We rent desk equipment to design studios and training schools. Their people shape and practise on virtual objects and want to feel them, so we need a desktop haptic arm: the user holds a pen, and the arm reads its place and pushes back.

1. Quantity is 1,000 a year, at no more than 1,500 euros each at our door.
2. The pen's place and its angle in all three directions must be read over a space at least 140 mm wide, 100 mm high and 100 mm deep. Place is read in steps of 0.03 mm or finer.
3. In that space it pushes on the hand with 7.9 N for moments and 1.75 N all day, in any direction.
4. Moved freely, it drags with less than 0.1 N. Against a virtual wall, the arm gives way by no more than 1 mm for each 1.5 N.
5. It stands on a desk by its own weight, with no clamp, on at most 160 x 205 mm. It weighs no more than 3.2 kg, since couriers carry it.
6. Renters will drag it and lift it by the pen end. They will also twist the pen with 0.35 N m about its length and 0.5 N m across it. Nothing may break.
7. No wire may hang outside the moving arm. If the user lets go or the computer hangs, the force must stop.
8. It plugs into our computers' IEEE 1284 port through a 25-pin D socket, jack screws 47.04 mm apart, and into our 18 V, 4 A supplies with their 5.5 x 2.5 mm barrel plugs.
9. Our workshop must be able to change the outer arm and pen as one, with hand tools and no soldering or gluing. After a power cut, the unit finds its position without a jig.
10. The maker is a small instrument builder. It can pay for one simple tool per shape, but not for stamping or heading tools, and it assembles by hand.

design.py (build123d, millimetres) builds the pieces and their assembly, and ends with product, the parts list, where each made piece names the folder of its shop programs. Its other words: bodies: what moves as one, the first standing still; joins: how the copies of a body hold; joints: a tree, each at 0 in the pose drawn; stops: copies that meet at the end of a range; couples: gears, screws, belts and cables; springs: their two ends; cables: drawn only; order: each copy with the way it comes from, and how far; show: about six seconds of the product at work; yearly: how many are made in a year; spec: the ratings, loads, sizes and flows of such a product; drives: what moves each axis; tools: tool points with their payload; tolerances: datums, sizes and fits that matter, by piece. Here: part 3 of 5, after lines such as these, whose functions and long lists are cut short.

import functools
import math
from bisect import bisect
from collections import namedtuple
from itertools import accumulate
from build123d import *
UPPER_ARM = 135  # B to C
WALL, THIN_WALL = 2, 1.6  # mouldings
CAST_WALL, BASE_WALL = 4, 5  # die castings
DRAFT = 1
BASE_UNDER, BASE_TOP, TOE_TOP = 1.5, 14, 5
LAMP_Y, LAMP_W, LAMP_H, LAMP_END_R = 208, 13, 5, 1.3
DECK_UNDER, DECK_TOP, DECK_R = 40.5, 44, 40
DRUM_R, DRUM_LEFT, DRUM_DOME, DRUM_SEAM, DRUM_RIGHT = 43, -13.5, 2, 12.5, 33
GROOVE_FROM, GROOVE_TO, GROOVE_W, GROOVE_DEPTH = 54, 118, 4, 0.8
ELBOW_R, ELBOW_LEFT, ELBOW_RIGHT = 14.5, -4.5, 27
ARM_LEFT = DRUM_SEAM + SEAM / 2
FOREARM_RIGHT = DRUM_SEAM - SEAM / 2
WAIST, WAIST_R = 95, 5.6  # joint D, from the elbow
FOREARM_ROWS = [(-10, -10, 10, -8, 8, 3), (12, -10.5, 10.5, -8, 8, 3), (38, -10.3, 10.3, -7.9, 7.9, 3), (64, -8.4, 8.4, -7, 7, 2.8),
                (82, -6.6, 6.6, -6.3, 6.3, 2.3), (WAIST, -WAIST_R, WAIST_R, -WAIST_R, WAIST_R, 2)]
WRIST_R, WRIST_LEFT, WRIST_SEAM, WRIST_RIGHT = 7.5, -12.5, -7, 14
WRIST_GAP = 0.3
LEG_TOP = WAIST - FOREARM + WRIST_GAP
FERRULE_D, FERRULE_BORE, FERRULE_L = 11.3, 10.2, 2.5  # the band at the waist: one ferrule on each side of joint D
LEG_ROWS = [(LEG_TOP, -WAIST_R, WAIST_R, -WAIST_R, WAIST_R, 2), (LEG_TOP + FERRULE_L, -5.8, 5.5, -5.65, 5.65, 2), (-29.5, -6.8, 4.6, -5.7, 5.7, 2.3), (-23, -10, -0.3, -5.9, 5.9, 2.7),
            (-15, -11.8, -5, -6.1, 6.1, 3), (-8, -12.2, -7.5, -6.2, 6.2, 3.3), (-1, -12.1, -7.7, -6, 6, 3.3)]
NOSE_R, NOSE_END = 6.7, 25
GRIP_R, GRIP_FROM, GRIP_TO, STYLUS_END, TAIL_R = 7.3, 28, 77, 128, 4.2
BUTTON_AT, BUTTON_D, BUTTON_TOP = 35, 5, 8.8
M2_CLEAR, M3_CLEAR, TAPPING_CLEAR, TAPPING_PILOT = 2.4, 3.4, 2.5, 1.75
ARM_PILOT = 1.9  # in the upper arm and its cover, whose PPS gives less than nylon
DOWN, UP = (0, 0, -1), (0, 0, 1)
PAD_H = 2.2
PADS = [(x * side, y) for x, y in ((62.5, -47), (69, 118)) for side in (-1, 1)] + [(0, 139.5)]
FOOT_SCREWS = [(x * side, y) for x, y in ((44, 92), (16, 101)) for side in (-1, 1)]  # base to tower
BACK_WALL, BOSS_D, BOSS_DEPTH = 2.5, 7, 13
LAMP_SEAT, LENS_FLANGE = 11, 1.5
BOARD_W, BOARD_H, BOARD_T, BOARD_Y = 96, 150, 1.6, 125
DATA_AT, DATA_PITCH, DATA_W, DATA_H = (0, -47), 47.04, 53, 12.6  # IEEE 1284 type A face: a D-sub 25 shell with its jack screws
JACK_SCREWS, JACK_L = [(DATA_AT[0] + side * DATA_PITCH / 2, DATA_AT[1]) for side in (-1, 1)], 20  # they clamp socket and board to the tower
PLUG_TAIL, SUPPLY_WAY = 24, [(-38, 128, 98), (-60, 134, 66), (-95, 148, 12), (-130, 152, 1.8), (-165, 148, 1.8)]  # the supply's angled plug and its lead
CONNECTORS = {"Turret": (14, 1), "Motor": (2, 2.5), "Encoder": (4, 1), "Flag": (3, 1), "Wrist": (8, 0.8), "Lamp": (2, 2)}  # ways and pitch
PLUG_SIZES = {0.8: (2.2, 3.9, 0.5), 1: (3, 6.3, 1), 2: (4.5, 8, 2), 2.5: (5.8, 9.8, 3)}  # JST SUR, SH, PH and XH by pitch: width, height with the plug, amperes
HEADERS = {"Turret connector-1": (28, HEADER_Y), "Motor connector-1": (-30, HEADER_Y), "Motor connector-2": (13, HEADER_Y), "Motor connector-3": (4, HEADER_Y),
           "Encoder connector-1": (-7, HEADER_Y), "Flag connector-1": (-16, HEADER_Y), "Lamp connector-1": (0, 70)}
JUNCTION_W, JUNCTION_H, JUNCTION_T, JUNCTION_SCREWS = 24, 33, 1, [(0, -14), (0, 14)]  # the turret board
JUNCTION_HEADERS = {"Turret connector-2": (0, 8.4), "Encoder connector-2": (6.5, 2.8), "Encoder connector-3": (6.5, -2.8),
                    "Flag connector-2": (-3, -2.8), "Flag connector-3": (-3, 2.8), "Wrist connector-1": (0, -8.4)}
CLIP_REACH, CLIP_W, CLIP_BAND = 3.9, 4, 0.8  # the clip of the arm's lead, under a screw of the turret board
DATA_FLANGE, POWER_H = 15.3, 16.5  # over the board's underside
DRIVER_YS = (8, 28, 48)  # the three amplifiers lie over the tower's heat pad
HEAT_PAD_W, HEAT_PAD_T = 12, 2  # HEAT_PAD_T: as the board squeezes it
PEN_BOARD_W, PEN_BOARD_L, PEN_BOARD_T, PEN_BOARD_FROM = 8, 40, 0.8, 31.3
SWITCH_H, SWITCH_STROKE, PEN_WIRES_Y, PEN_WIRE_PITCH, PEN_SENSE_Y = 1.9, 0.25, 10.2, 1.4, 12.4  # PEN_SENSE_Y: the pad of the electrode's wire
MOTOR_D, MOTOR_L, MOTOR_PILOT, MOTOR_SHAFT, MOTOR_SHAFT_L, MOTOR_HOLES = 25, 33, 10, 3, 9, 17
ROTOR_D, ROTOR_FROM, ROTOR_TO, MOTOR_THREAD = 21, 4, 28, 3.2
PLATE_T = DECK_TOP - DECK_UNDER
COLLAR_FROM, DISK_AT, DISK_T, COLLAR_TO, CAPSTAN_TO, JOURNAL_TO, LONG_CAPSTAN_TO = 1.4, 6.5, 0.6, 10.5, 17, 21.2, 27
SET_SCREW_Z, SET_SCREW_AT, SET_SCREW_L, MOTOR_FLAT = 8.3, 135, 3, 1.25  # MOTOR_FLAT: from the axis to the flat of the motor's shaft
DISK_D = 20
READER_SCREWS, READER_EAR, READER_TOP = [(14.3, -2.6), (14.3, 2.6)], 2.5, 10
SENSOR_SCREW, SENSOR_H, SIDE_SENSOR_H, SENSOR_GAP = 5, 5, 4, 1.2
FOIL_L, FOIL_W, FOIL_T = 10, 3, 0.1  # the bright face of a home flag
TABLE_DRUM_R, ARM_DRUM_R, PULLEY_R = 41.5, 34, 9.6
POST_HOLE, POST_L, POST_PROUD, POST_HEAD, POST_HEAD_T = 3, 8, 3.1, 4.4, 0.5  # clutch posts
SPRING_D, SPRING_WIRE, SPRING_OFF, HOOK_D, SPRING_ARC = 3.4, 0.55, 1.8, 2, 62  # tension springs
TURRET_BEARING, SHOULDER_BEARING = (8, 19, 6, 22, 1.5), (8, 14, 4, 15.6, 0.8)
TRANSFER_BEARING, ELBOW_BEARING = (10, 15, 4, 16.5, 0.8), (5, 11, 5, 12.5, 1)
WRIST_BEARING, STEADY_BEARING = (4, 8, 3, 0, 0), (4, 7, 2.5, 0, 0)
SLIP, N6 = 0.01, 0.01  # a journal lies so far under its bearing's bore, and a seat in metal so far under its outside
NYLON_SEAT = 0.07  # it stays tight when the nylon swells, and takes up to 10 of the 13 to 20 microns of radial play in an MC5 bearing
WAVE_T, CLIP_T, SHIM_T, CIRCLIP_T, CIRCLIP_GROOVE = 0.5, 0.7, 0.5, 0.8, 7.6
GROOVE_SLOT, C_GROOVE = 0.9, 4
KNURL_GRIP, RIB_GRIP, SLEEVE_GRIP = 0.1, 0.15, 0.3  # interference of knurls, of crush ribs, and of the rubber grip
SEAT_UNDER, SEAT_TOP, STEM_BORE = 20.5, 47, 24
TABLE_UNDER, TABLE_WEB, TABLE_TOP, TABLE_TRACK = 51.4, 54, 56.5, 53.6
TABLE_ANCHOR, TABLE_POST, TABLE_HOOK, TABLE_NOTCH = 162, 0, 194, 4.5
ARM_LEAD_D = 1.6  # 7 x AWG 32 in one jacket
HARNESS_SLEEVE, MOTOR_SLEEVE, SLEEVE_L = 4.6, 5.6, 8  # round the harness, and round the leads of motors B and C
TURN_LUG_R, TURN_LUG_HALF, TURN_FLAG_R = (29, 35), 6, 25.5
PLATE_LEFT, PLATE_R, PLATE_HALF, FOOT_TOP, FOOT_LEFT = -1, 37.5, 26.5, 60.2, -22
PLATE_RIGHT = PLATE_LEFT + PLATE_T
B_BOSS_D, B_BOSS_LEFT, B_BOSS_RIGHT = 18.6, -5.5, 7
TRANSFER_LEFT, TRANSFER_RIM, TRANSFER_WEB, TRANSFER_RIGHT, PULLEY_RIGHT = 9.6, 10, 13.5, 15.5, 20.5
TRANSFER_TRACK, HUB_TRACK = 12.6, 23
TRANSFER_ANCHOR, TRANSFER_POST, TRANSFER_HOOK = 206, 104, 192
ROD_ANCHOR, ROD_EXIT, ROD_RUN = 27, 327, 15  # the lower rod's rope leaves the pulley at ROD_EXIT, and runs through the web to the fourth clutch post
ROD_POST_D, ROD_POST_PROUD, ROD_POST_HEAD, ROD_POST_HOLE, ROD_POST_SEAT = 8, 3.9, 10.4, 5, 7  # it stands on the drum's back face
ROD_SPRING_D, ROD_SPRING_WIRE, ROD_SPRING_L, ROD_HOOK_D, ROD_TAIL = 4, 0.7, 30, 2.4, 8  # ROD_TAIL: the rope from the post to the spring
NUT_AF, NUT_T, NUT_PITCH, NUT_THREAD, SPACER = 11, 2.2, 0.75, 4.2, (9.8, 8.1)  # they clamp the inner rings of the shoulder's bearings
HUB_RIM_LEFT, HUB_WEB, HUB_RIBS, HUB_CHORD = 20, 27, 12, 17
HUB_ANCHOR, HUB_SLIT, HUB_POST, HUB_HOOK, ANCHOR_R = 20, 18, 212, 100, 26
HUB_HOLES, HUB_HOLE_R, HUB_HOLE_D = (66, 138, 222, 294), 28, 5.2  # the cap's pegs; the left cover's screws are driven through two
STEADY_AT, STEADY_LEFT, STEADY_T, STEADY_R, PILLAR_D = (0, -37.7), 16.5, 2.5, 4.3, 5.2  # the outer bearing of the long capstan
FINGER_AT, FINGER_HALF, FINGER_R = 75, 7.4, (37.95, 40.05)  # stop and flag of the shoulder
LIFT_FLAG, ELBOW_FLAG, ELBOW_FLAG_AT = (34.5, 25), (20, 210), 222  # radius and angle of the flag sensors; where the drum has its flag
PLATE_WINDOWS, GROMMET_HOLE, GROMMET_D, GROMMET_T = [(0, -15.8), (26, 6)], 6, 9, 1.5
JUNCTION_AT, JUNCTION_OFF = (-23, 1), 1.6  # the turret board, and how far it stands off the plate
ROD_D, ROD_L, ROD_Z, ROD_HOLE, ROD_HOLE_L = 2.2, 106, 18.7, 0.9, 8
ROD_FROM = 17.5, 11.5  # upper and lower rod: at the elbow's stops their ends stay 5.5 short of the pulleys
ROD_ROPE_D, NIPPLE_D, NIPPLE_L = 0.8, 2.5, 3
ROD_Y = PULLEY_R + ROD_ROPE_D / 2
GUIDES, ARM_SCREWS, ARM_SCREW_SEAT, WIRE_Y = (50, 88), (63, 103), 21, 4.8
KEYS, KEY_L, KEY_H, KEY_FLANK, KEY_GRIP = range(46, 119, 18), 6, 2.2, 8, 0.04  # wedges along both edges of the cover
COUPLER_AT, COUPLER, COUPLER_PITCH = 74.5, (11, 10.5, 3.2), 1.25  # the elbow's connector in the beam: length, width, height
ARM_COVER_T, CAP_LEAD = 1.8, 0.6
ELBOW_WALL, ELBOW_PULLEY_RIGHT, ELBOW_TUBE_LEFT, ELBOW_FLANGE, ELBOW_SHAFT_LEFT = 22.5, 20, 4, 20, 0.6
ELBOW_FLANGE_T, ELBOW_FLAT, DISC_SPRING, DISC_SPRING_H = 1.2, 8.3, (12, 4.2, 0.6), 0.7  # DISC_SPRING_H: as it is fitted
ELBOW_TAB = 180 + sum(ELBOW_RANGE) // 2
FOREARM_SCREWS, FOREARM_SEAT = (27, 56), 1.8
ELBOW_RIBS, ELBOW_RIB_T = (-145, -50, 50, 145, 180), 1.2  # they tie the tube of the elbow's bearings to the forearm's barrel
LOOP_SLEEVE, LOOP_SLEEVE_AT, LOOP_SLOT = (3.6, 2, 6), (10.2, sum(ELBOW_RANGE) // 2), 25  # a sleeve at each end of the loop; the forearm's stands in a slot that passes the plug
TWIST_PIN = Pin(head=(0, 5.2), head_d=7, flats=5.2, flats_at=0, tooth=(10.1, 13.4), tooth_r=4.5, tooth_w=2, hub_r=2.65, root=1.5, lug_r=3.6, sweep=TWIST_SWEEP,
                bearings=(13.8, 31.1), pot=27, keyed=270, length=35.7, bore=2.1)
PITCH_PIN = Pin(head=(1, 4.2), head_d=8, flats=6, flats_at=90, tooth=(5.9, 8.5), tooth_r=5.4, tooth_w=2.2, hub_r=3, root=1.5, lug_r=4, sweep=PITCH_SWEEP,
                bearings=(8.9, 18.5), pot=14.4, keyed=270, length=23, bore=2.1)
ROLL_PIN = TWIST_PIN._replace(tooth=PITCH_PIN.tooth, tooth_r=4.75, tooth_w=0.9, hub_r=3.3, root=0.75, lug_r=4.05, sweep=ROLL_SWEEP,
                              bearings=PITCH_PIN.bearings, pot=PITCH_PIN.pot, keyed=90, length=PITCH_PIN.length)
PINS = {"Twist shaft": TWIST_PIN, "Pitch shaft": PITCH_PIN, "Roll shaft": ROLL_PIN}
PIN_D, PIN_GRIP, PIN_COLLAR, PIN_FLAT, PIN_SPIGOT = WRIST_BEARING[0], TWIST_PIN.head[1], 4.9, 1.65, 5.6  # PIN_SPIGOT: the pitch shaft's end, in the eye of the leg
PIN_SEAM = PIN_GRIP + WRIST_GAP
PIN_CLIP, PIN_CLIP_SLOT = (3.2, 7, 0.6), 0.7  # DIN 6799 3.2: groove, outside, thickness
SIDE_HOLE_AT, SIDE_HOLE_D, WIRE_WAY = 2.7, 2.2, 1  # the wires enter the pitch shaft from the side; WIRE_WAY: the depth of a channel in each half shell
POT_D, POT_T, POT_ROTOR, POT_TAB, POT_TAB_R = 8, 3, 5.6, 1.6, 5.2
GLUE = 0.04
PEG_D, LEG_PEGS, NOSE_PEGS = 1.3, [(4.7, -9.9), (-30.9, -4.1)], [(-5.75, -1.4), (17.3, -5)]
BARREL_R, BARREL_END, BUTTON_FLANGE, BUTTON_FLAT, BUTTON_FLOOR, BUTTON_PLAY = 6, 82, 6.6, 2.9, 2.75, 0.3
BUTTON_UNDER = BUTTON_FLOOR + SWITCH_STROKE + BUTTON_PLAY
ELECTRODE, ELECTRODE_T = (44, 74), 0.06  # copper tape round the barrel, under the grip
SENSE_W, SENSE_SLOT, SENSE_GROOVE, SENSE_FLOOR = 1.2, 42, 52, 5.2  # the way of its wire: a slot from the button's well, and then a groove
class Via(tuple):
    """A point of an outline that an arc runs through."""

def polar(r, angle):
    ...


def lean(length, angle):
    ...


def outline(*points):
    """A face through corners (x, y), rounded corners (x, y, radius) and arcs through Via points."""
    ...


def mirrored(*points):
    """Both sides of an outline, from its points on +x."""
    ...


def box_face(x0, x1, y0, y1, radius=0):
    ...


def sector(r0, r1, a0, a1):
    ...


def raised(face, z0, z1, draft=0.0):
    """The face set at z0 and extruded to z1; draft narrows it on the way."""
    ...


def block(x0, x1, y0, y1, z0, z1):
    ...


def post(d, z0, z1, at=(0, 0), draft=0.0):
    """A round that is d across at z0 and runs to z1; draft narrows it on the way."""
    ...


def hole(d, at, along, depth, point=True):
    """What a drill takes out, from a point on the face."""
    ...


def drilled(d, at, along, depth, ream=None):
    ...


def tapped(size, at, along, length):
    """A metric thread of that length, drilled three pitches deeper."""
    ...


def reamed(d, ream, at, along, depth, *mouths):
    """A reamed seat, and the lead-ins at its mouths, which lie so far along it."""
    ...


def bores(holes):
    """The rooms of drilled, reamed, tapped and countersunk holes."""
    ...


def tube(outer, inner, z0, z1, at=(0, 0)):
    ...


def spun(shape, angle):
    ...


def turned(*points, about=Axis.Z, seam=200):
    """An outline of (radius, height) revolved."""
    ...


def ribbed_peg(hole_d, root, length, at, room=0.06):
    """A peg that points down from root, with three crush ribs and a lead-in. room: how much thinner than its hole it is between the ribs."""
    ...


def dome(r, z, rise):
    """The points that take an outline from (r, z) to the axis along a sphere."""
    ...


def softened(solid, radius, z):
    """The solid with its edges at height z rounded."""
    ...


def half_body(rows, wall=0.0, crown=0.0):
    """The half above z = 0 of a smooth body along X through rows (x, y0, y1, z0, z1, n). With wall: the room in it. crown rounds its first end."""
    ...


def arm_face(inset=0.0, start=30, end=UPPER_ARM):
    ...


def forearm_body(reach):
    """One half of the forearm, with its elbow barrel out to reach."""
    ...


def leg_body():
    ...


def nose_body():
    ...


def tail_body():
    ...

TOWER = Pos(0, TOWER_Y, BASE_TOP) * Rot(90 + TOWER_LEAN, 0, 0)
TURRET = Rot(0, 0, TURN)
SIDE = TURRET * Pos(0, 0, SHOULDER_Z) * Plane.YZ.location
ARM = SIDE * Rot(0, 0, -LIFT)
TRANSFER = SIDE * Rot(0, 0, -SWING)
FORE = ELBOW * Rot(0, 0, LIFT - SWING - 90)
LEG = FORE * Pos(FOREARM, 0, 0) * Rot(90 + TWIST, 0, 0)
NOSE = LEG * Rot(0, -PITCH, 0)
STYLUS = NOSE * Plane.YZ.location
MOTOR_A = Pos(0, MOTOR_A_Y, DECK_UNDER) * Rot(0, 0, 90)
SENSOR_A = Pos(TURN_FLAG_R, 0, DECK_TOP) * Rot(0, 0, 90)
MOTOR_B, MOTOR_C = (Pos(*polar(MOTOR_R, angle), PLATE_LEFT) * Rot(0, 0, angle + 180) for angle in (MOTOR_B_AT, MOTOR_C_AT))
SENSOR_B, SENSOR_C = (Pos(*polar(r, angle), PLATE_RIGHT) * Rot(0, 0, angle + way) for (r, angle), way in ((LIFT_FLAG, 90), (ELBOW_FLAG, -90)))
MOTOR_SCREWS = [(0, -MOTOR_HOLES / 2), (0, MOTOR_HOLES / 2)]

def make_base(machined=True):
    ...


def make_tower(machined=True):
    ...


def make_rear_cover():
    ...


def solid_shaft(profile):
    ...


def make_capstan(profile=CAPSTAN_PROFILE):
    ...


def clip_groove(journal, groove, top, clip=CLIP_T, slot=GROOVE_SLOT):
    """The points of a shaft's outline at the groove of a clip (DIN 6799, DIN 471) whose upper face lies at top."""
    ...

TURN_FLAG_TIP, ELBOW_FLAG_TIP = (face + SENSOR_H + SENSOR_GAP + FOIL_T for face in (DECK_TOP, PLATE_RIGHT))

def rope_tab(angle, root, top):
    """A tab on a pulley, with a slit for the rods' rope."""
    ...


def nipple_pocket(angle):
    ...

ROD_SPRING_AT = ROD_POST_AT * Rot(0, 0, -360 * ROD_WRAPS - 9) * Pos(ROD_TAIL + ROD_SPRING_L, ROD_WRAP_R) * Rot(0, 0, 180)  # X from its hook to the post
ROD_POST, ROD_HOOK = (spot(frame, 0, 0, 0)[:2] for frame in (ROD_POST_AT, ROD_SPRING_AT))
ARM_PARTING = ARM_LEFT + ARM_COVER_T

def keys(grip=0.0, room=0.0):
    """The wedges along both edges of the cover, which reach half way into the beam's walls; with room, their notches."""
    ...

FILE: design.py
def make_upper_arm_cover():
    """Two screws draw its ten wedges tight in the beam's walls. They carry the shear that closes the beam to a box, 25 N each at peak force, with no glue."""
    with BuildPart() as cover:
        add(softened(raised(arm_face(), ARM_PARTING, ARM_LEFT, 3), 1, ARM_LEFT))
        add(raised(box_face(-GROOVE_TO - 1, -GROOVE_FROM + 1, -GROOVE_W / 2 - 1.2, GROOVE_W / 2 + 1.2, 3), ARM_PARTING, ARM_PARTING + GROOVE_DEPTH, 10))
        add(raised(arm_face(WALL + 0.1, DRUM_R + 3, UPPER_ARM - ELBOW_R - 4), ARM_PARTING, ARM_PARTING + 1.2, 3)
            - raised(arm_face(WALL + 1.3, DRUM_R, UPPER_ARM), ARM_PARTING, ARM_PARTING + 2))  # lips that place it
        add(keys(KEY_GRIP))
        for r in GUIDES:
            add(raised(box_face(-r - 0.7, -r + 0.7, -ROD_Y - 1.5, ROD_Y + 1.5), ARM_PARTING, ROD_Z - 1.7, DRAFT))
        add(raised(box_face(-COUPLER_AT - 0.7, -COUPLER_AT + 0.7, -COUPLER[1] / 2, COUPLER[1] / 2), ARM_PARTING, ROD_Z - COUPLER[2] / 2 - 0.2, DRAFT))
        for r in ARM_SCREWS:
            add(post(4.8, ARM_SCREW_SEAT, ARM_PARTING, (-r, 0), -DRAFT))
            add(post(ARM_PILOT, ARM_SCREW_SEAT, ARM_PARTING + 0.6, (-r, 0)), mode=Mode.SUBTRACT)
        add(raised(box_face(-GROOVE_TO, -GROOVE_FROM, -GROOVE_W / 2, GROOVE_W / 2, GROOVE_W / 2 - 0.1), ARM_LEFT, ARM_LEFT + GROOVE_DEPTH, 20), mode=Mode.SUBTRACT)
        add([post(2 * DRUM_R + 0.3, ARM_LEFT - 1, ROD_Z), post(2 * ELBOW_R + 0.3, ARM_LEFT - 1, ROD_Z, (-UPPER_ARM, 0))], mode=Mode.SUBTRACT)
    return cover.part


def cap(radius, seat, rim, rise, wall):
    """A domed cap with a skirt that stands on seat."""
    outer = turned((0, seat), (radius - 0.3, seat), (radius, seat + CAP_LEAD), (radius - 0.06, rim, 0.5), *dome(radius - 0.06, rim, rise))
    return outer - turned((0, seat - 1), (radius - wall + 0.05, seat - 1), (radius - wall - 0.05, rim - wall + 0.2), *dome(radius - wall - 0.05, rim - wall + 0.2, rise - 0.2))


def make_hub_cap():
    with BuildPart() as hub_cap:
        add(cap(DRUM_R - WALL - 0.5, HUB_WEB + WALL, DRUM_RIGHT, DRUM_DOME, THIN_WALL))
        for k, angle in enumerate(HUB_HOLES):  # the first peg places the cap; the others touch with their ribs only
            at = polar(HUB_HOLE_R, angle)
            peg = ribbed_peg(HUB_HOLE_D, HUB_WEB + WALL, WALL + 0.6, at, room=0.6 if k else 0.04)
            add([post(HUB_HOLE_D + 0.7, HUB_WEB + WALL, DRUM_RIGHT, at, -DRAFT), *peg])
            add(post(2.6, HUB_WEB - 1, DRUM_RIGHT - 0.8, at, DRAFT), mode=Mode.SUBTRACT)
    return hub_cap.part


def make_elbow_cap():
    seat, recess = ELBOW_WALL + WALL, ELBOW_R - THIN_WALL - 0.2
    rib = turned((0, seat + 0.1), (0.15, seat + 0.1), (0.5, seat + CAP_LEAD), (0.48, ELBOW_RIGHT - 0.7), (0, ELBOW_RIGHT - 0.7))
    with BuildPart() as elbow_cap:
        add(cap(recess - 0.06, seat, ELBOW_RIGHT, 1.4, 1.3))
        add([Pos(polar(recess + RIB_GRIP / 2 - 0.5, 30 + 60 * k)) * rib for k in range(6)])  # crush ribs
    return elbow_cap.part


def make_transfer_rod():
    with BuildPart() as rod:
        Cylinder(ROD_D / 2, ROD_L, align=(Align.CENTER, Align.CENTER, Align.MIN))
        chamfer(rod.edges().filter_by(GeomType.CIRCLE), 0.3)
        add([hole(ROD_HOLE, (0, 0, 0), UP, ROD_HOLE_L), hole(ROD_HOLE, (0, 0, ROD_L), DOWN, ROD_HOLE_L)], mode=Mode.SUBTRACT)  # the rope ends are crimped in
    return rod.part


C_CLIP = ELBOW_TUBE_LEFT - ELBOW_BEARING[4] - WAVE_T
C_SHAFT_D = ELBOW_BEARING[0] - SLIP
C_SHAFT_END, C_THREAD = ELBOW_WALL + WALL - 0.2, 6.5
C_SHAFT_PROFILE = [(C_SHAFT_D / 2 - 0.3, ELBOW_SHAFT_LEFT), (C_SHAFT_D / 2, ELBOW_SHAFT_LEFT + 0.3), *clip_groove(C_SHAFT_D, C_GROOVE, C_CLIP), (C_SHAFT_D / 2, ELBOW_PULLEY_RIGHT + ELBOW_BEARING[4]),
                   (3.4, ELBOW_PULLEY_RIGHT + ELBOW_BEARING[4]), (3.4, ELBOW_WALL - ELBOW_FLANGE_T), (ELBOW_FLANGE / 2, ELBOW_WALL - ELBOW_FLANGE_T), (ELBOW_FLANGE / 2, ELBOW_WALL),
                   (C_SHAFT_D / 2, ELBOW_WALL), (C_SHAFT_D / 2, C_SHAFT_END - 0.3), (C_SHAFT_D / 2 - 0.3, C_SHAFT_END)]
C_SHAFT_HOLES = [tapped(3, (0, 0, C_SHAFT_END), DOWN, C_THREAD)]


def make_elbow_shaft():
    """Its flange shuts the rope's nipple in. The flat clocks it in the arm; out of the arm, it is turned over the nipple to let that out."""
    with BuildPart() as shaft:
        add(solid_shaft(C_SHAFT_PROFILE))
        add([*bores(C_SHAFT_HOLES), block(ELBOW_FLAT, ELBOW_R, -ELBOW_R, ELBOW_R, ELBOW_SHAFT_LEFT, C_SHAFT_END)], mode=Mode.SUBTRACT)
    return shaft.part


# ================================================================ forearm and wrist: half shells that close on a shaft, two bearings and a potentiometer
PIN_D_IN_FOREARM = Plane((WAIST + PIN_SEAM, 0, 0), x_dir=(0, 0, -1), z_dir=(-1, 0, 0)).location
PIN_D_IN_LEG = Plane((LEG_TOP + PIN_GRIP, 0, 0), x_dir=(0, -1, 0), z_dir=(-1, 0, 0)).location
PIN_E = Plane((0, WRIST_SEAM - PIN_SEAM, 0), x_dir=(0, 0, 1), z_dir=(0, 1, 0)).location  # in the leg, and in the nose
PIN_F_IN_NOSE = Plane((NOSE_END + PIN_SEAM, 0, 0), x_dir=(0, 0, 1), z_dir=(-1, 0, 0)).location
PIN_F_IN_STYLUS = Plane((0, 0, NOSE_END + PIN_SEAM), x_dir=(0, 1, 0), z_dir=DOWN).location


def joint_room(pin, lug, *beyond):
    """The room for one wrist joint along its shaft; with lug, the stop is left standing in it. The bearings are bonded in their seats.

    beyond: the steps (start, radius) behind the second bearing; the last one ends the room."""
    seat, lip, middle, wide = WRIST_BEARING[1] / 2 + 0.05, 3.3, pin.tooth_r + 0.25, WRIST_BEARING[2]
    (first, second), low, high = pin.bearings, pin.tooth[0] - 0.3, pin.tooth[1] + 0.3
    if low < PIN_SEAM + 1:
        low = PIN_GRIP
    mouth = [(PIN_GRIP, lip)] if low > PIN_GRIP else []
    waist = [(first + wide + 1.5, middle), (pin.pot - 1.5, lip)] if pin.pot > first + 3 * wide else []
    steps = [*mouth, (low, middle), (high, seat), (first + wide + 0.02, lip), *waist, (pin.pot, POT_D / 2 + GLUE), (pin.pot + POT_T + 0.05, lip), (second - 0.02, seat), *beyond]
    reach = steps[-1][0]
    room = turned((0, PIN_GRIP), *((r, t) for (t0, r), (t1, _) in zip(steps, steps[1:]) for t in (t0, t1)), (0, reach), seam=90)
    room += spun(block(0, POT_TAB_R + 0.3, -POT_TAB / 2 - GLUE / 2, POT_TAB / 2 + GLUE / 2, pin.pot, reach), pin.keyed)  # it clocks the potentiometer, and takes its wires
    if lug:
        flank = lambda r, side: polar(r, side * (pin.sweep / 2 + math.degrees(math.asin(pin.tooth_w / 2 / r))))  # the tooth meets it flat
        room -= raised(outline(flank(pin.lug_r, 1), Via((-pin.lug_r, 0)), flank(pin.lug_r, -1), flank(middle + 1, -1), Via((-middle - 1, 0)), flank(middle + 1, 1)), low, high)
    return room


def past_bearings(pin):
    return pin.bearings[1] + WRIST_BEARING[2]

def twist_room(lug):
    return PIN_D_IN_FOREARM * joint_room(TWIST_PIN, lug, (past_bearings(TWIST_PIN) + 0.1, 4.5), (WAIST + PIN_SEAM - FOREARM_ROWS[3][0] + 0.5, 0))


def head_face(pin, play=0.0):
    """A shaft's head, with its two flats."""
    half = (pin.flats + play) / 2
    return spun((Face(Wire.make_circle((pin.head_d + play) / 2)) & box_face(-half, half, -pin.head_d, pin.head_d)).face(), pin.flats_at)


FERRULE_SEATS = PIN_D_IN_FOREARM * Pos(0, 0, PIN_SEAM), PIN_D_IN_LEG * Pos(0, 0, PIN_GRIP) * Rot(180, 0, 0)


def rebate(seat):
    return seat * tube(FERRULE_D + 4, FERRULE_BORE - 0.1, -0.2, FERRULE_L)


def make_ferrule():
    """It keeps two half shells from being prised apart by shaft D."""
    with BuildPart() as ferrule:
        add(tube(FERRULE_D, FERRULE_BORE, 0.1, FERRULE_L))
    return ferrule.part


@functools.cache
def forearm_room(reach):
    return [Pos(0, 0, -0.3) * half_body(FOREARM_ROWS[:4], THIN_WALL, crown=10), post(2 * (ELBOW_R - THIN_WALL - 0.2), -1, reach - THIN_WALL, draft=DRAFT)]


FOREARM_HOLES = reamed(ELBOW_BEARING[1] - 0.3, ELBOW_BEARING[1] - NYLON_SEAT, (0, 0, ELBOW_PULLEY_RIGHT), DOWN, ELBOW_PULLEY_RIGHT - ELBOW_TUBE_LEFT + 1, 0, ELBOW_PULLEY_RIGHT - ELBOW_TUBE_LEFT)


def make_forearm(machined=True):
    floor, (slot_r, slot_at) = FOREARM_RIGHT - THIN_WALL, LOOP_SLEEVE_AT
    with BuildSketch() as slot:
        with BuildLine() as arc:
            CenterArc((0, 0), slot_r, slot_at, LOOP_SLOT)
        SlotArc(arc.edge(), LOOP_SLEEVE[0])
    with BuildPart() as forearm:
        add(forearm_body(FOREARM_RIGHT))
        for room in [*forearm_room(FOREARM_RIGHT), twist_room(True), rebate(FERRULE_SEATS[0])]:
            add(room, mode=Mode.SUBTRACT)
        add([post(16, floor + 0.5, ELBOW_TUBE_LEFT, draft=DRAFT), post(2 * PULLEY_R + 0.1, FOREARM_RIGHT, ELBOW_PULLEY_RIGHT, draft=0.6)])
        rib = raised(box_face(ELBOW_BEARING[1] / 2 + 1, ELBOW_R - 1, -ELBOW_RIB_T / 2, ELBOW_RIB_T / 2), floor + 0.5, ELBOW_TUBE_LEFT + 0.5, 0.6)
        add([spun(rib, angle) for angle in ELBOW_RIBS])
        add(rope_tab(ELBOW_TAB, FOREARM_RIGHT, ELBOW_PULLEY_RIGHT))  # both rods pull on this tab, and it meets the elbow's stops
        add(nipple_pocket(ELBOW_TAB), mode=Mode.SUBTRACT)
        add([raised(slot.face(), floor, FOREARM_RIGHT), raised(slot.face(), FOREARM_RIGHT, ELBOW_PULLEY_RIGHT, -0.6)], mode=Mode.SUBTRACT)  # the harness's way, where no rope lies
        add(post(ELBOW_BEARING[1] - 0.4, ELBOW_TUBE_LEFT, ELBOW_PULLEY_RIGHT, draft=0.6), mode=Mode.SUBTRACT)
        for x in FOREARM_SCREWS:
            add(post(7, 0, 6.1, (x, 0), -DRAFT))
            add([post(4.6, FOREARM_SEAT, 9, (x, 0), -DRAFT), post(TAPPING_CLEAR, 0, FOREARM_SEAT, (x, 0))], mode=Mode.SUBTRACT)
        if machined:
            add(bores(FOREARM_HOLES), mode=Mode.SUBTRACT)
    return forearm.part


def make_forearm_cover():
    """Bonded with epoxy along both seams, it closes the forearm to a tube. Its two screws clamp the seams while they cure, and keep peel off them."""
    with BuildPart() as cover:
        add(forearm_body(-ELBOW_LEFT))
        for room in [*forearm_room(-ELBOW_LEFT), twist_room(False).mirror(Plane.XZ), rebate(FERRULE_SEATS[0])]:
            add(room, mode=Mode.SUBTRACT)
        for x in FOREARM_SCREWS:
            add(post(4.6, 0, 6.4, (x, 0), -DRAFT))
            add(post(TAPPING_PILOT, 0, 5.6, (x, 0)), mode=Mode.SUBTRACT)
    return cover.part


def pegs(places, male):
    return [post(PEG_D, 0.5, -1.2, at) if male else post(PEG_D + 0.1, -1, 1.5, at) for at in places]


def leg_half():
    """The twist shaft's head is pushed into a socket as far as its floor; the pitch shaft's is shut in between two lips."""
    head, side = PITCH_PIN.head, WRIST_LEFT + SIDE_HOLE_AT
    with BuildPart() as leg:
        add(leg_body())
        add(Pos(0, 0, -0.2) * half_body([(LEG_TOP + PIN_GRIP + 1.2, -7.3, 3.9, -5.7, 5.7, 2.4), *LEG_ROWS[3:-1]], THIN_WALL - 0.2), mode=Mode.SUBTRACT)
        add(rebate(FERRULE_SEATS[1]), mode=Mode.SUBTRACT)
        add(block(-9, 0, side - 1, side + 1, -1, WIRE_WAY), mode=Mode.SUBTRACT)
        add([PIN_D_IN_LEG * room for room in (raised(head_face(TWIST_PIN, GLUE), 0, PIN_SEAM), post(3, 0, -2))], mode=Mode.SUBTRACT)
        add([PIN_E * room for room in (post(PIN_SPIGOT + GLUE, -0.3, head[0]), raised(head_face(PITCH_PIN, GLUE), head[0] - 0.02, head[1] + 0.02), post(PIN_COLLAR + GLUE, head[1], PIN_SEAM))],
            mode=Mode.SUBTRACT)
    return leg.part


def make_wrist_leg():
    with BuildPart() as leg:
        add([leg_half(), *pegs(LEG_PEGS, True)])
    return leg.part


def make_wrist_leg_back():
    with BuildPart() as leg:
        add((leg_half() - pegs(LEG_PEGS, False)).mirror(Plane.XY))
    return leg.part


def nose_rooms(lugs):
    end = past_bearings(PITCH_PIN) + 0.1
    wire_way = block(3, 6.3, -WIRE_WAY, 11, -WIRE_WAY, WIRE_WAY)  # from the end of the pitch shaft to the end of the roll shaft
    return [PIN_E * joint_room(PITCH_PIN, lugs, (end, WRIST_R - WALL), (WRIST_RIGHT - WRIST_LEFT - THIN_WALL, 0)),
            PIN_F_IN_NOSE * joint_room(ROLL_PIN, lugs, (end, 3.8), (end + 1, 2.6), (NOSE_END + PIN_SEAM - 5.6, 0)), wire_way]


def make_nose_top():
    with BuildPart() as nose:
        add(nose_body())
        add(nose_rooms(False), mode=Mode.SUBTRACT)
        add(pegs(NOSE_PEGS, True))
    return nose.part


def make_nose():
    with BuildPart() as nose:
        add((nose_body() - pegs(NOSE_PEGS, False)).mirror(Plane.XY))
        add(nose_rooms(True), mode=Mode.SUBTRACT)
    return nose.part


PIN_R = (PIN_D - SLIP) / 2


def pin_profile(pin, neck, flange):
    """A wrist shaft as it is turned. neck, flange: its radii between head and tooth, and at the tooth."""
    (start, stop), (low, high), head = pin.head, pin.tooth, pin.head_d / 2
    tip = [(PIN_SPIGOT / 2 - 0.2, 0), (PIN_SPIGOT / 2, 0.2), (PIN_SPIGOT / 2, start), (head, start)] if start else [(head - 0.3, 0), (head, 0.3)]
    waist = [(head, stop), (neck, stop)] if neck < head else []
    groove = clip_groove(2 * PIN_R, PIN_CLIP[0], past_bearings(pin) + PIN_CLIP[2], PIN_CLIP_SLOT, PIN_CLIP_SLOT)
    return [*tip, *waist, (neck, low), (flange, low), (flange, high), (PIN_COLLAR / 2, high), (PIN_COLLAR / 2, pin.bearings[0]), (PIN_R, pin.bearings[0]),
            *groove, (PIN_R, pin.length - 0.2), (PIN_R - 0.2, pin.length)]


def pin_bores(pin):
    """The way of the wires, with eased mouths: drilled from both ends, or blind up to the side hole."""
    eased = lambda end, along, depth: {**drilled(pin.bore, (0, 0, end), along, depth), "countersink": round(pin.bore + 0.8, 1)}
    if pin.head[0]:
        return [None, eased(pin.length, DOWN, pin.length - SIDE_HOLE_AT)]
    return [eased(0, UP, pin.length / 2 + 0.3), eased(pin.length, DOWN, pin.length / 2 + 0.3)]


SIDE_HOLE = {**drilled(SIDE_HOLE_D, (0, -PITCH_PIN.flats / 2, SIDE_HOLE_AT), (0, 1, 0), PITCH_PIN.flats / 2), "countersink": SIDE_HOLE_D + 0.6}


def wrist_shaft(pin, *cross_holes):
    with BuildPart() as shaft:
        add(solid_shaft(pin_profile(pin, PIN_COLLAR / 2, pin.hub_r)))
        with BuildSketch(Plane.XY.offset(pin.tooth[0])) as tooth:
            Circle(pin.hub_r)
            Rectangle(pin.tooth_r + 1, pin.tooth_w, align=(Align.MIN, Align.CENTER))
            fillet(tooth.vertices().filter_by(lambda v: abs(abs(v.Y) - pin.tooth_w / 2) < 0.01 and v.X < pin.tooth_r), pin.root)
            Circle(pin.tooth_r, mode=Mode.INTERSECT)
        extrude(amount=pin.tooth[1] - pin.tooth[0])
        add([spun(block(pin.flats / 2, pin.head_d, -5, 5, 0, pin.head[1]), pin.flats_at + side) for side in (0, 180)], mode=Mode.SUBTRACT)
        add(spun(block(PIN_FLAT, PIN_D, -2, 2, pin.pot - 0.1, pin.length), pin.keyed), mode=Mode.SUBTRACT)
        for room in bores([*filter(None, pin_bores(pin)), *cross_holes]):
            add(room, mode=Mode.SUBTRACT)
    return shaft.part


def make_twist_shaft():
    return wrist_shaft(TWIST_PIN)


def make_pitch_shaft():
    return wrist_shaft(PITCH_PIN, SIDE_HOLE)


def make_roll_shaft():
    return wrist_shaft(ROLL_PIN)


# ================================================================ stylus: Z along it from the wrist's centre, the button toward +Y
BARREL_FROM = NOSE_END + WRIST_GAP
BUTTON = Plane((0, 0, BUTTON_AT), x_dir=(1, 0, 0), z_dir=(0, 1, 0)).location


def barrel_r(z):
    return BARREL_R - lean(z - GRIP_FROM, 0.6)


def button_well(top=9):
    """With the way of the electrode's wire. It is milled after moulding, so that the mould needs no slide."""
    ways = [raised(box_face(-SENSE_W / 2, SENSE_W / 2, BUTTON_AT - end, 0), floor, top) for end, floor in ((SENSE_SLOT, BUTTON_FLOOR), (SENSE_GROOVE, SENSE_FLOOR))]
    return BUTTON * (post(BUTTON_FLANGE + 0.4, BUTTON_FLOOR, top) + ways)


def make_stylus_barrel(machined=True):
    with BuildPart() as barrel:
        add(turned((0, BARREL_FROM), (GRIP_R - 0.3, BARREL_FROM, 0.4), (GRIP_R - 0.1, GRIP_FROM), (BARREL_R, GRIP_FROM), (barrel_r(BARREL_END), BARREL_END, 0.4), (0, BARREL_END)))
        add(turned((0, PEN_BOARD_FROM), (3.2, PEN_BOARD_FROM), (3.35, 43), (4.1, 43), (4.5, BARREL_END + 1), (0, BARREL_END + 1)), mode=Mode.SUBTRACT)
        rails = box_face(-PEN_BOARD_W / 2 - 0.16, PEN_BOARD_W / 2 + 0.16, -PEN_BOARD_T / 2 - 0.16, PEN_BOARD_T / 2 + 0.16)
        add(raised(rails, 43.2, PEN_BOARD_FROM, 0.55), mode=Mode.SUBTRACT)
        socket = PIN_F_IN_STYLUS * raised(head_face(ROLL_PIN, GLUE), 0, PIN_SEAM)
        add([socket, post(4.2, BARREL_FROM + PIN_GRIP - 0.1, PEN_BOARD_FROM + 0.1)], mode=Mode.SUBTRACT)
        if machined:
            add(button_well(), mode=Mode.SUBTRACT)
    return barrel.part


def make_grip(machined=True):
    """Plain rubber: the electrode under it senses the fingers through its wall. The button's hole is cut after moulding."""
    with BuildPart() as grip:
        add(turned((BARREL_R - SLEEVE_GRIP / 2, GRIP_FROM), (GRIP_R - 0.1, GRIP_FROM), Via((GRIP_R + 0.15, (GRIP_FROM + GRIP_TO) / 2)), (GRIP_R, GRIP_TO),
                   (barrel_r(GRIP_TO) - SLEEVE_GRIP / 2, GRIP_TO), seam=0))
        if machined:
            add(BUTTON * post(BUTTON_D + 0.5, 3, 9), mode=Mode.SUBTRACT)
    return grip.part


def make_stylus_tail():
    with BuildPart() as tail:
        add(tail_body())
        add(turned((0, GRIP_TO), (barrel_r(GRIP_TO) + GLUE, GRIP_TO), (barrel_r(BARREL_END) + GLUE, BARREL_END + 0.5), Via((GRIP_R - 2.7, 103)),
                   (TAIL_R - 1.5, STYLUS_END - THIN_WALL, 1.8), (0, STYLUS_END - THIN_WALL)), mode=Mode.SUBTRACT)
    return tail.part


def make_button():
    """It stands on the switch, with play both to the grip above its flange and to the floor below."""
    under_grip = Solid.make_cylinder(barrel_r(BUTTON_AT) - BUTTON_PLAY, 2 * BUTTON_FLAT, Plane((0, -BUTTON_FLAT, 0), z_dir=(0, 1, 0)))
    with BuildPart() as button:
        add(post(BUTTON_FLANGE, BUTTON_UNDER, BARREL_R, draft=DRAFT) & under_grip)
        add(softened(post(BUTTON_D, BUTTON_UNDER + 0.3, BUTTON_TOP, draft=DRAFT), 1.8, BUTTON_TOP))
        add(post(2.5, BUTTON_UNDER, PEN_BOARD_T / 2 + SWITCH_H))
    return button.part


def make_stylus_board():
    with BuildPart() as board:
        with BuildSketch():
            RectangleRounded(PEN_BOARD_W, PEN_BOARD_L, 0.5)
        extrude(amount=PEN_BOARD_T)
    return board.part


# ================================================================ bought parts
def make_inner_ring(bore, outside, width, *flange):
    with BuildPart() as ring:
        add(tube(bore + 0.32 * (outside - bore), bore, 0, width))
    return ring.part


def make_outer_ring(bore, outside, width, flange, flange_w):
    """With its balls and its two sunk shields; the flange lies on z = 0."""
    shield, land = (bore + 0.32 * (outside - bore)) / 2 + 0.03, (outside - 0.13 * (outside - bore)) / 2
    rim = [(flange / 2, 0), (flange / 2, flange_w), (outside / 2, flange_w)] if flange else [(outside / 2, 0)]
    with BuildPart() as ring:
        add(turned((shield, 0.3), (land, 0.3), (land, 0), *rim, (outside / 2, width), (land, width), (land, width - 0.3), (shield, width - 0.3)))
    return ring.part


def make_motor():
    with BuildPart() as motor:
        add([softened(post(MOTOR_D, 0, -MOTOR_L), 0.8, -MOTOR_L), post(MOTOR_PILOT, 0, 1), block(MOTOR_D / 2 - 1.5, MOTOR_D / 2 + 2.5, -3.5, 3.5, -MOTOR_L + 1, -MOTOR_L + 6)])
        add([post(ROTOR_D + 0.6, -ROTOR_FROM + 0.3, -ROTOR_TO - 0.3), post(MOTOR_SHAFT + 0.04, 1, -MOTOR_L + 1), *(post(2, 0, -MOTOR_THREAD, at) for at in MOTOR_SCREWS)], mode=Mode.SUBTRACT)
    return motor.part


def make_motor_rotor():
    with BuildPart() as rotor:
        add([post(ROTOR_D, -ROTOR_FROM, -ROTOR_TO), post(MOTOR_SHAFT, -MOTOR_L + 1.05, MOTOR_SHAFT_L)])
        add(spun(block(MOTOR_FLAT, MOTOR_SHAFT, -2, 2, MOTOR_SHAFT_L - 4, MOTOR_SHAFT_L), SET_SCREW_AT), mode=Mode.SUBTRACT)
    return rotor.part


def make_washer(outside, bore, thick):
    with BuildPart() as washer:
        add(tube(outside, bore, 0, thick))
    return washer.part


def make_encoder_reader():
    near, far, half = DISK_D / 2 - 3, DISK_D / 2 + 1.7, 5
    with BuildPart() as reader:
        add([block(near, far, -half, half, PLATE_T, READER_TOP), block(far, far + 5.3, -half, half, PLATE_T, PLATE_T + READER_EAR)])
        add([block(0, DISK_D / 2 + 0.6, -half, half, DISK_AT - 0.5, DISK_AT + DISK_T + 0.5), *(post(2.2, 0, READER_TOP, at) for at in READER_SCREWS)], mode=Mode.SUBTRACT)
    return reader.part


def make_flag_sensor(high=SENSOR_H, looks=Plane.XY.offset(SENSOR_H)):
    """Its emitter and detector look out of the plane given: up, away from the plate."""
    with BuildPart() as sensor:
        add([block(-2.5, 2.5, -2, 2, 0, high), block(2.5, SENSOR_SCREW + 2.5, -2, 2, 0, READER_EAR)])
        add(post(2.2, 0, high, (SENSOR_SCREW, 0)), mode=Mode.SUBTRACT)
        with Locations(looks), GridLocations(2, 0, 2, 1):
            Hole(0.7, 0.3)
    return sensor.part


def make_side_flag_sensor():
    """It looks outward along the plate, at the hub's finger."""
    return make_flag_sensor(SIDE_SENSOR_H, Plane((0, -2, SIDE_SENSOR_H / 2), x_dir=(1, 0, 0), z_dir=(0, -1, 0)))


def make_flag_foil():
    with BuildPart() as foil:
        Box(FOIL_W, FOIL_L, FOIL_T, align=(Align.CENTER, Align.CENTER, Align.MAX))
    return foil.part


def make_finger_foil():
    """The same foil, as it lies inside the hub's finger."""
    middle = PLATE_RIGHT + SIDE_SENSOR_H / 2
    radius = FINGER_R[0] + lean(ARM_LEFT - middle, 0.6)
    half = math.degrees(FOIL_L / 2 / radius) - 0.7
    with BuildPart() as foil:
        add(raised(sector(radius - FOIL_T, radius, FINGER_AT - half, FINGER_AT + half), middle - FOIL_W / 2, middle + FOIL_W / 2))
    return foil.part


def make_grip_electrode():
    with BuildPart() as electrode:
        add(turned(*((barrel_r(z), z) for z in ELECTRODE), *((barrel_r(z) + ELECTRODE_T, z) for z in ELECTRODE[::-1])))
    return electrode.part


def make_shoulder_nut():
    with BuildPart() as nut:
        with BuildSketch():
            RegularPolygon(NUT_AF / 2, 6, major_radius=False)
            Circle(SHOULDER_BEARING[0] / 2, mode=Mode.SUBTRACT)
        extrude(amount=-NUT_T)
    return nut.part


def make_jack_screw():
    """Its head takes the 4-40 UNC screw of a D-sub plug."""
    with BuildPart() as screw:
        with BuildSketch():
            RegularPolygon(2.5, 6, major_radius=False, rotation=30)
        extrude(amount=5)
        add(turned((0, -JACK_L), (1.15, -JACK_L), (1.5, 0.36 - JACK_L), (1.5, 0), (0, 0)))
        add(post(2.8, 5, 0.8), mode=Mode.SUBTRACT)
    return screw.part


def make_lead_clip():
    """A P-clip, with its loop along X."""
    loop = Plane((-CLIP_W / 2, -CLIP_REACH, ARM_LEAD_D / 2 + CLIP_BAND), z_dir=(1, 0, 0)).location
    with BuildPart() as clip:
        add([loop * post(ARM_LEAD_D + 2 * CLIP_BAND, 0, CLIP_W), block(-CLIP_W / 2, CLIP_W / 2, -CLIP_REACH, CLIP_W / 2, 0, CLIP_BAND)])
        add([loop * post(ARM_LEAD_D, 0, CLIP_W), post(2.2, 0, CLIP_BAND)], mode=Mode.SUBTRACT)
    return clip.part


def make_elbow_connector():
    """A receptacle with its keyed plug in it."""
    long, wide, high = COUPLER
    with BuildPart() as connector:
        with Locations((1, 0)):
            Box(long - 2, wide, high)
        Box(long, wide - 1, high - 0.6)
    return connector.part


def make_disc_spring():
    outside, bore, thick = DISC_SPRING
    with BuildPart() as spring:
        add(turned((outside / 2, 0), (outside / 2, thick), (2.85, DISC_SPRING_H), (bore / 2, DISC_SPRING_H), (bore / 2, DISC_SPRING_H - thick)))
    return spring.part


def make_set_screw():
    """ISO 4026 M2."""
    with BuildPart() as screw:
        add(turned((0, -SET_SCREW_L), (0.76, -SET_SCREW_L), (1, 0.24 - SET_SCREW_L), (1, 0), (0, 0)))
        with BuildSketch():
            RegularPolygon(0.45, 6, major_radius=False)
        extrude(amount=-1.17, mode=Mode.SUBTRACT)
    return screw.part


def make_potentiometer():
    """The tab that carries its three terminals lies toward +x, as does its rotor's flat in the middle of the track."""
    with BuildPart() as case:
        with BuildSketch():
            Circle(POT_D / 2)
            Rectangle(POT_TAB_R, POT_TAB, align=(Align.MIN, Align.CENTER))
            Circle(POT_ROTOR / 2 + 0.03, mode=Mode.SUBTRACT)
        extrude(amount=POT_T)
    return case.part


def make_potentiometer_rotor():
    with BuildPart() as rotor:
        add(post(POT_ROTOR, 0, POT_T))
        add(post(PIN_D + 0.02, 0, POT_T) - block(PIN_FLAT + 0.01, PIN_D, -2, 2, 0, POT_T), mode=Mode.SUBTRACT)
    return rotor.part


EYE_OFF = SPRING_D / 2 - SPRING_WIRE - HOOK_D / 2  # from a hook's peg to the middle of the eye that pulls on it
COIL_OFF = HOOK_D / 2 + 0.1  # and to the first coil


def spring_eye(at, d=SPRING_D, wire=SPRING_WIRE):
    return tube(d - 0.02, d - 2 * wire, -wire / 2, wire / 2, at)


def make_rim_spring(rim):
    """An extension spring as it lies along a drum's rim, from its hook at 0 degrees."""
    radius = rim + SPRING_OFF
    eye, coil = (math.degrees(length / radius) for length in (EYE_OFF, COIL_OFF))
    with BuildPart() as spring:
        with BuildSketch(Plane.XZ.rotated((0, 0, coil))):
            with Locations((radius, 0)):
                Circle(SPRING_D / 2)
                Circle(SPRING_D / 2 - SPRING_WIRE, mode=Mode.SUBTRACT)
        revolve(axis=Axis.Z, revolution_arc=SPRING_ARC - 2 * coil)
        add([spring_eye(polar(radius, eye)), spring_eye(polar(radius, SPRING_ARC - eye))])
    return spring.part


def make_rod_spring():
    bore = ROD_SPRING_D - 2 * ROD_SPRING_WIRE
    eye, coil = (bore - ROD_HOOK_D) / 2, ROD_HOOK_D / 2 + 0.1
    with BuildPart() as spring:
        add(Plane.YZ * tube(ROD_SPRING_D, bore, coil, ROD_SPRING_L - coil))
        add([spring_eye((x, 0), ROD_SPRING_D, ROD_SPRING_WIRE) for x in (eye, ROD_SPRING_L - eye)])
    return spring.part


def make_e_clip(groove, outside, thick=CLIP_T):
    """DIN 6799, with its mouth toward +x."""
    with BuildPart() as clip:
        with BuildSketch():
            Circle(outside / 2)
            Circle(groove / 2, mode=Mode.SUBTRACT)
            Rectangle(outside, 0.82 * groove, align=(Align.MIN, Align.CENTER), mode=Mode.SUBTRACT)
        extrude(amount=thick)
    return clip.part


def make_circlip():
    """DIN 471 8 x 0.8."""
    inner, lug, gap = CIRCLIP_GROOVE / 2, 3.2, 1.8
    with BuildPart() as clip:
        with BuildSketch():
            with Locations((0, 0.3)):
                Circle(inner + 1.2)
            Rectangle(gap + 4.8, inner + lug, align=(Align.CENTER, Align.MAX))
            Circle(inner + lug, mode=Mode.INTERSECT)
            Circle(inner, mode=Mode.SUBTRACT)
            Rectangle(gap, 2 * (inner + lug), align=(Align.CENTER, Align.MAX), mode=Mode.SUBTRACT)
            with Locations((-2.1, -5.4), (2.1, -5.4)):
                Circle(0.6, mode=Mode.SUBTRACT)
        extrude(amount=CIRCLIP_T)
    return clip.part


def make_button_screw(length):
    """ISO 7380 M3."""
    with BuildPart() as screw:
        add(turned((0, -length), (1.15, -length), (1.5, 0.36 - length), (1.5, 0), (2.85, 0), (2.85, 0.25), Via((2.2, 1.1)), (1.2, 1.65), (0, 1.65)))
        with BuildSketch(Plane.XY.offset(1.65)):
            RegularPolygon(1, 6, major_radius=False)
        extrude(amount=-1.1, mode=Mode.SUBTRACT)
    return screw.part


def make_pan_screw(d, length, head_d, head_h, point):
    """ISO 7045, and the pointed screws that cut their own thread."""
    with BuildPart() as screw:
        add(turned((0, -length), (max(d / 2 - point, 0.2), -length), (d / 2, point - length), (d / 2, 0), (head_d / 2, 0), (head_d / 2, 0.45 * head_h),
                   Via((0.44 * head_d, 0.78 * head_h)), (0.3 * head_d, head_h), (0, head_h)))
        with BuildSketch(Plane.XY.offset(head_h)):
            Rectangle(d, 0.5)
            Rectangle(0.5, d)
        extrude(amount=-0.6 * head_h, mode=Mode.SUBTRACT)
    return screw.part


def make_stem_plug():
    bore = STEM_BORE / 2
    with BuildPart() as plug:
        add(turned((0, -0.8), (bore + 1, -0.8, 0.5), (bore + 1, 0), (bore - 0.15, 0), (bore - 0.15, 1.2), (bore + 0.1, 1.4), (bore + 0.1, 2), (bore - 0.4, 3.2), (bore - 1, 3.2), (bore - 1, 0.2), (0, 0.2)))
    return plug.part


def make_grommet():
    """It is slit, and goes round the leads once their plugs have passed the bare hole."""
    bore, neck, lip = GROMMET_HOLE / 2 - 1, GROMMET_HOLE / 2, GROMMET_D / 2
    with BuildPart() as grommet:
        add(turned((bore, -GROMMET_T, 0.3), (lip, -GROMMET_T, 0.6), (lip, 0, 0.6), (neck, 0), (neck, GROMMET_T), (lip, GROMMET_T, 0.6), (lip, 2 * GROMMET_T, 0.6), (bore, 2 * GROMMET_T, 0.3)))
        add(block(0, lip, -0.05, 0.05, -GROMMET_T, 2 * GROMMET_T), mode=Mode.SUBTRACT)
    return grommet.part


def make_rope_nipple():
    with BuildPart() as nipple:
        Cylinder(NIPPLE_D / 2, NIPPLE_L)
        Cylinder(ROD_ROPE_D / 2 + 0.05, NIPPLE_D, rotation=(90, 0, 0), mode=Mode.SUBTRACT)
    return nipple.part


def make_foot_pad():
    with BuildPart() as pad:
        add(turned((0, 0), (4, 0), (3.35, -PAD_H), (0, -PAD_H)))
    return pad.part


def make_lamp():
    with BuildPart() as lamp:
        add([turned((0, 0), (1.9, 0), (1.9, 1), (1.5, 1), (1.5, 5.16, 1.4), (0, 5.16)), *(block(x - 0.25, x + 0.25, -0.25, 0.25, -4, 0) for x in (-1.27, 1.27))])
    return lamp.part


def make_heat_pad():
    with BuildPart() as pad:
        Box(HEAT_PAD_W, DRIVER_YS[-1] - DRIVER_YS[0] + 16, HEAT_PAD_T, align=(Align.CENTER, Align.CENTER, Align.MIN))
    return pad.part


def d_shell(wide, high):
    return outline(*mirrored((wide / 2, high / 2, 2), (wide / 2 - lean(high, 10), -high / 2, 2)))


def make_data_socket():
    """D-sub 25 socket, upright on the board, on two spacers."""
    with BuildPart() as socket:
        add([raised(d_shell(42, 10.6), BOARD_T, DATA_FLANGE), raised(box_face(-DATA_W / 2, DATA_W / 2, -DATA_H / 2, DATA_H / 2, 1), DATA_FLANGE - 0.8, DATA_FLANGE),
             raised(d_shell(39, 7.9), DATA_FLANGE, DATA_FLANGE + 6)])
        with BuildSketch(Plane.XY.offset(BOARD_T)):
            with GridLocations(DATA_PITCH, 0, 2, 1):
                RegularPolygon(2.4, 6, major_radius=False, rotation=30)
        extrude(amount=DATA_FLANGE - BOARD_T)
        add([post(3.2, BOARD_T, DATA_FLANGE, (side * DATA_PITCH / 2, 0)) for side in (-1, 1)], mode=Mode.SUBTRACT)
        with BuildSketch(Plane.XY.offset(DATA_FLANGE + 6)):
            for ways, y in ((13, 1.42), (12, -1.42)):
                with Locations((0, y)), GridLocations(2.77, 0, ways, 1):
                    Circle(0.6)
        extrude(amount=-4, mode=Mode.SUBTRACT)
    return socket.part


def make_power_socket():
    with BuildPart() as socket:
        add([block(-5, 5, -5, 5, BOARD_T, POWER_H - 3), post(9, POWER_H - 3, POWER_H)])
        add(tube(6.2, 2.5, POWER_H - 9.5, POWER_H), mode=Mode.SUBTRACT)
    return socket.part


def make_power_plug():
    with BuildPart() as plug:
        add([tube(5.5, 2.54, POWER_H - 9.5, POWER_H), softened(post(9.5, POWER_H, POWER_H + 12), 2.5, POWER_H + 12), Pos(0, 0, POWER_H + 7) * (Plane.YZ * post(8, 0, PLUG_TAIL, draft=3.5))])
    return plug.part


def plug_sizes(name):
    """Ways, pitch, width, height and amperes of a connector."""
    ways, pitch = CONNECTORS[name.split()[0]]
    return ways, pitch, *PLUG_SIZES[pitch]


def make_connector(name):
    """A shrouded header with its keyed plug in it."""
    ways, pitch, wide, high, _ = plug_sizes(name)
    with BuildPart() as connector:
        Box(pitch * (ways + 1), wide, high - 2, align=(Align.CENTER, Align.CENTER, Align.MIN))
        Box(pitch * (ways + 0.6), wide - 0.4, high, align=(Align.CENTER, Align.CENTER, Align.MIN))
    return connector.part


def make_switch():
    with BuildPart() as switch:
        Box(2.8, 4.2, SWITCH_H - 0.6, align=(Align.CENTER, Align.CENTER, Align.MIN))
        add(post(1.86, 0.5, SWITCH_H), mode=Mode.SUBTRACT)
    return switch.part


def make_switch_plunger():
    with BuildPart() as plunger:
        add(post(1.8, 0.5 + SWITCH_STROKE, SWITCH_H))
    return plunger.part


# ================================================================ where the pieces stand
DESK, FLIP = Location(), Rot(180, 0, 0)
BOARD = TOWER * Pos(0, BOARD_Y, -BOSS_DEPTH) * Rot(0, 180, 0)
LAMP = TOWER * Pos(0, LAMP_Y, -LAMP_SEAT - LENS_FLANGE - 1)
JUNCTION = SIDE * Pos(*JUNCTION_AT, PLATE_LEFT - JUNCTION_OFF) * FLIP
SOCKETS = {**{name: BOARD * Pos(*at, BOARD_T) for name, at in HEADERS.items()}, **{name: JUNCTION * Pos(*at, JUNCTION_T) for name, at in JUNCTION_HEADERS.items()}}
SET_SCREW = Rot(0, 0, SET_SCREW_AT) * Pos(MOTOR_FLAT + SET_SCREW_L, 0, SET_SCREW_Z) * Rot(0, 90, 0)
MOTORS = [MOTOR_A, SIDE * MOTOR_B, SIDE * MOTOR_C]
SENSORS = [SENSOR_A, SIDE * SENSOR_B, SIDE * SENSOR_C]
WRIST_SHAFTS = [LEG * PIN_D_IN_LEG, LEG * PIN_E, STYLUS * PIN_F_IN_STYLUS]

WRIST_HOUSES = [FORE * PIN_D_IN_FOREARM, NOSE * PIN_E, NOSE * PIN_F_IN_NOSE]
SWITCH = STYLUS * BUTTON * Pos(0, 0, PEN_BOARD_T / 2)
PEN_SWITCH_Y = PEN_BOARD_FROM + PEN_BOARD_L / 2 - BUTTON_AT
PEN_BOARD = SWITCH * Pos(0, -PEN_SWITCH_Y, -PEN_BOARD_T)
RODS = [ARM * Pos(-r, y, ROD_Z) * Rot(0, -90, 0) for r, y in zip(ROD_FROM, (ROD_Y, -ROD_Y))]
ROD_SPRING = TRANSFER * ROD_SPRING_AT * Pos(0, 0, TRANSFER_WEB - ROD_SPRING_D / 2 - 0.1)
ELBOW_PLUG = ARM * Pos(-COUPLER_AT, 0, ROD_Z)
LEAD_CLIP = JUNCTION * Pos(*JUNCTION_SCREWS[0], JUNCTION_T)
FLAG_FOILS = [TURRET * Pos(TURN_FLAG_R, 0, TURN_FLAG_TIP), TRANSFER * Rot(0, 0, ELBOW_FLAG_AT) * Pos(ELBOW_FLAG[0], 0, ELBOW_FLAG_TIP)]


def bearing_pair(frame, bearing, left, right):
    """Two flanged bearings in the ends of one bore."""
    return [frame * Pos(0, 0, left - bearing[4]), frame * Pos(0, 0, right + bearing[4]) * FLIP]


def radial_post(frame, rim, angle, z):
    return frame * Rot(0, 0, angle) * Pos(rim + POST_PROUD - POST_L, 0, z) * Rot(0, 90, 0)


TURRET_BEARINGS = bearing_pair(DESK, TURRET_BEARING, SEAT_UNDER, SEAT_TOP)
SHOULDER_BEARINGS = bearing_pair(SIDE, SHOULDER_BEARING, B_BOSS_LEFT, B_BOSS_RIGHT)
TRANSFER_BEARINGS = bearing_pair(TRANSFER, TRANSFER_BEARING, TRANSFER_LEFT, PULLEY_RIGHT)
ELBOW_BEARINGS = bearing_pair(FORE, ELBOW_BEARING, ELBOW_TUBE_LEFT, ELBOW_PULLEY_RIGHT)
LOOP_SLEEVES = [ARM * Pos(LOOP_SLEEVE[2] / 2 - GUIDES[1], 0, ROD_Z) * Rot(0, -90, 0), FORE * Pos(*polar(*LOOP_SLEEVE_AT), FOREARM_RIGHT + 1) * FLIP]
WRIST_BEARINGS = [shaft * Pos(0, 0, at) for shaft, pin in zip(WRIST_SHAFTS, PINS.values()) for at in pin.bearings]
WRIST_CLIPS = [shaft * Pos(0, 0, past_bearings(pin)) * Rot(0, 0, pin.keyed) for shaft, pin in zip(WRIST_SHAFTS, PINS.values())]
POTS, POT_ROTORS = ([frame * Pos(0, 0, pin.pot) * Rot(0, 0, pin.keyed) for frame, pin in zip(frames, PINS.values())] for frames in (WRIST_HOUSES, WRIST_SHAFTS))
STEADY = SIDE * Pos(0, 0, STEADY_LEFT)
POSTS = [radial_post(TURRET, TABLE_DRUM_R - TABLE_NOTCH, TABLE_POST, TABLE_TRACK), radial_post(ARM, ARM_DRUM_R, HUB_POST, HUB_TRACK),
         radial_post(TRANSFER, ARM_DRUM_R, TRANSFER_POST, TRANSFER_TRACK)]
FOURTH_POST = TRANSFER * Pos(*ROD_POST, TRANSFER_WEB + ROD_POST_SEAT) * FLIP
NIPPLES = [frame * Rot(0, 0, angle) * Pos(ROD_Y, 0, ROD_Z) for frame, angle in ((TRANSFER, ROD_ANCHOR), (FORE, ELBOW_TAB))]
HARNESS_SLEEVES, MOTOR_SLEEVES = ([Pos(x, 54, DECK_TOP + size / 2) * Rot(90, 0, 0), TURRET * Pos(-21, y, TABLE_TOP + size / 2) * Rot(0, -90, 0)]
                                  for size, x, y in ((HARNESS_SLEEVE, -18.4, -17.2), (MOTOR_SLEEVE, -13.2, -22.4)))

if __name__ == "__main__":
    long_screw, short_screw = make_button_screw(10), make_button_screw(6)
    small_screw = make_pan_screw(2, 6, 4, 1.6, 0.24)
    long_tapping, short_tapping = (make_pan_screw(2.2, length, 4.2, 1.83, 1.76) for length in (9.5, 6.5))
    capstan, rim_spring = make_capstan(), make_rim_spring(ARM_DRUM_R)

    def copies(piece, places):
        return [place * piece for place in places]

    def connectors(kind):
        return copies(make_connector(kind), [place for name, place in SOCKETS.items() if name.startswith(kind)])

    assembly = Compound(children=[
        DESK * make_base(),  # Base-1
        *copies(make_foot_pad(), [Pos(*at, PAD_H) for at in PADS]),  # Foot pad
        TOWER * make_tower(),  # Tower-1
        *copies(long_screw, [Pos(*at, BASE_TOP - BASE_WALL) * FLIP for at in FOOT_SCREWS]),  # Base screw
        TOWER * make_rear_cover(),  # Rear cover-1
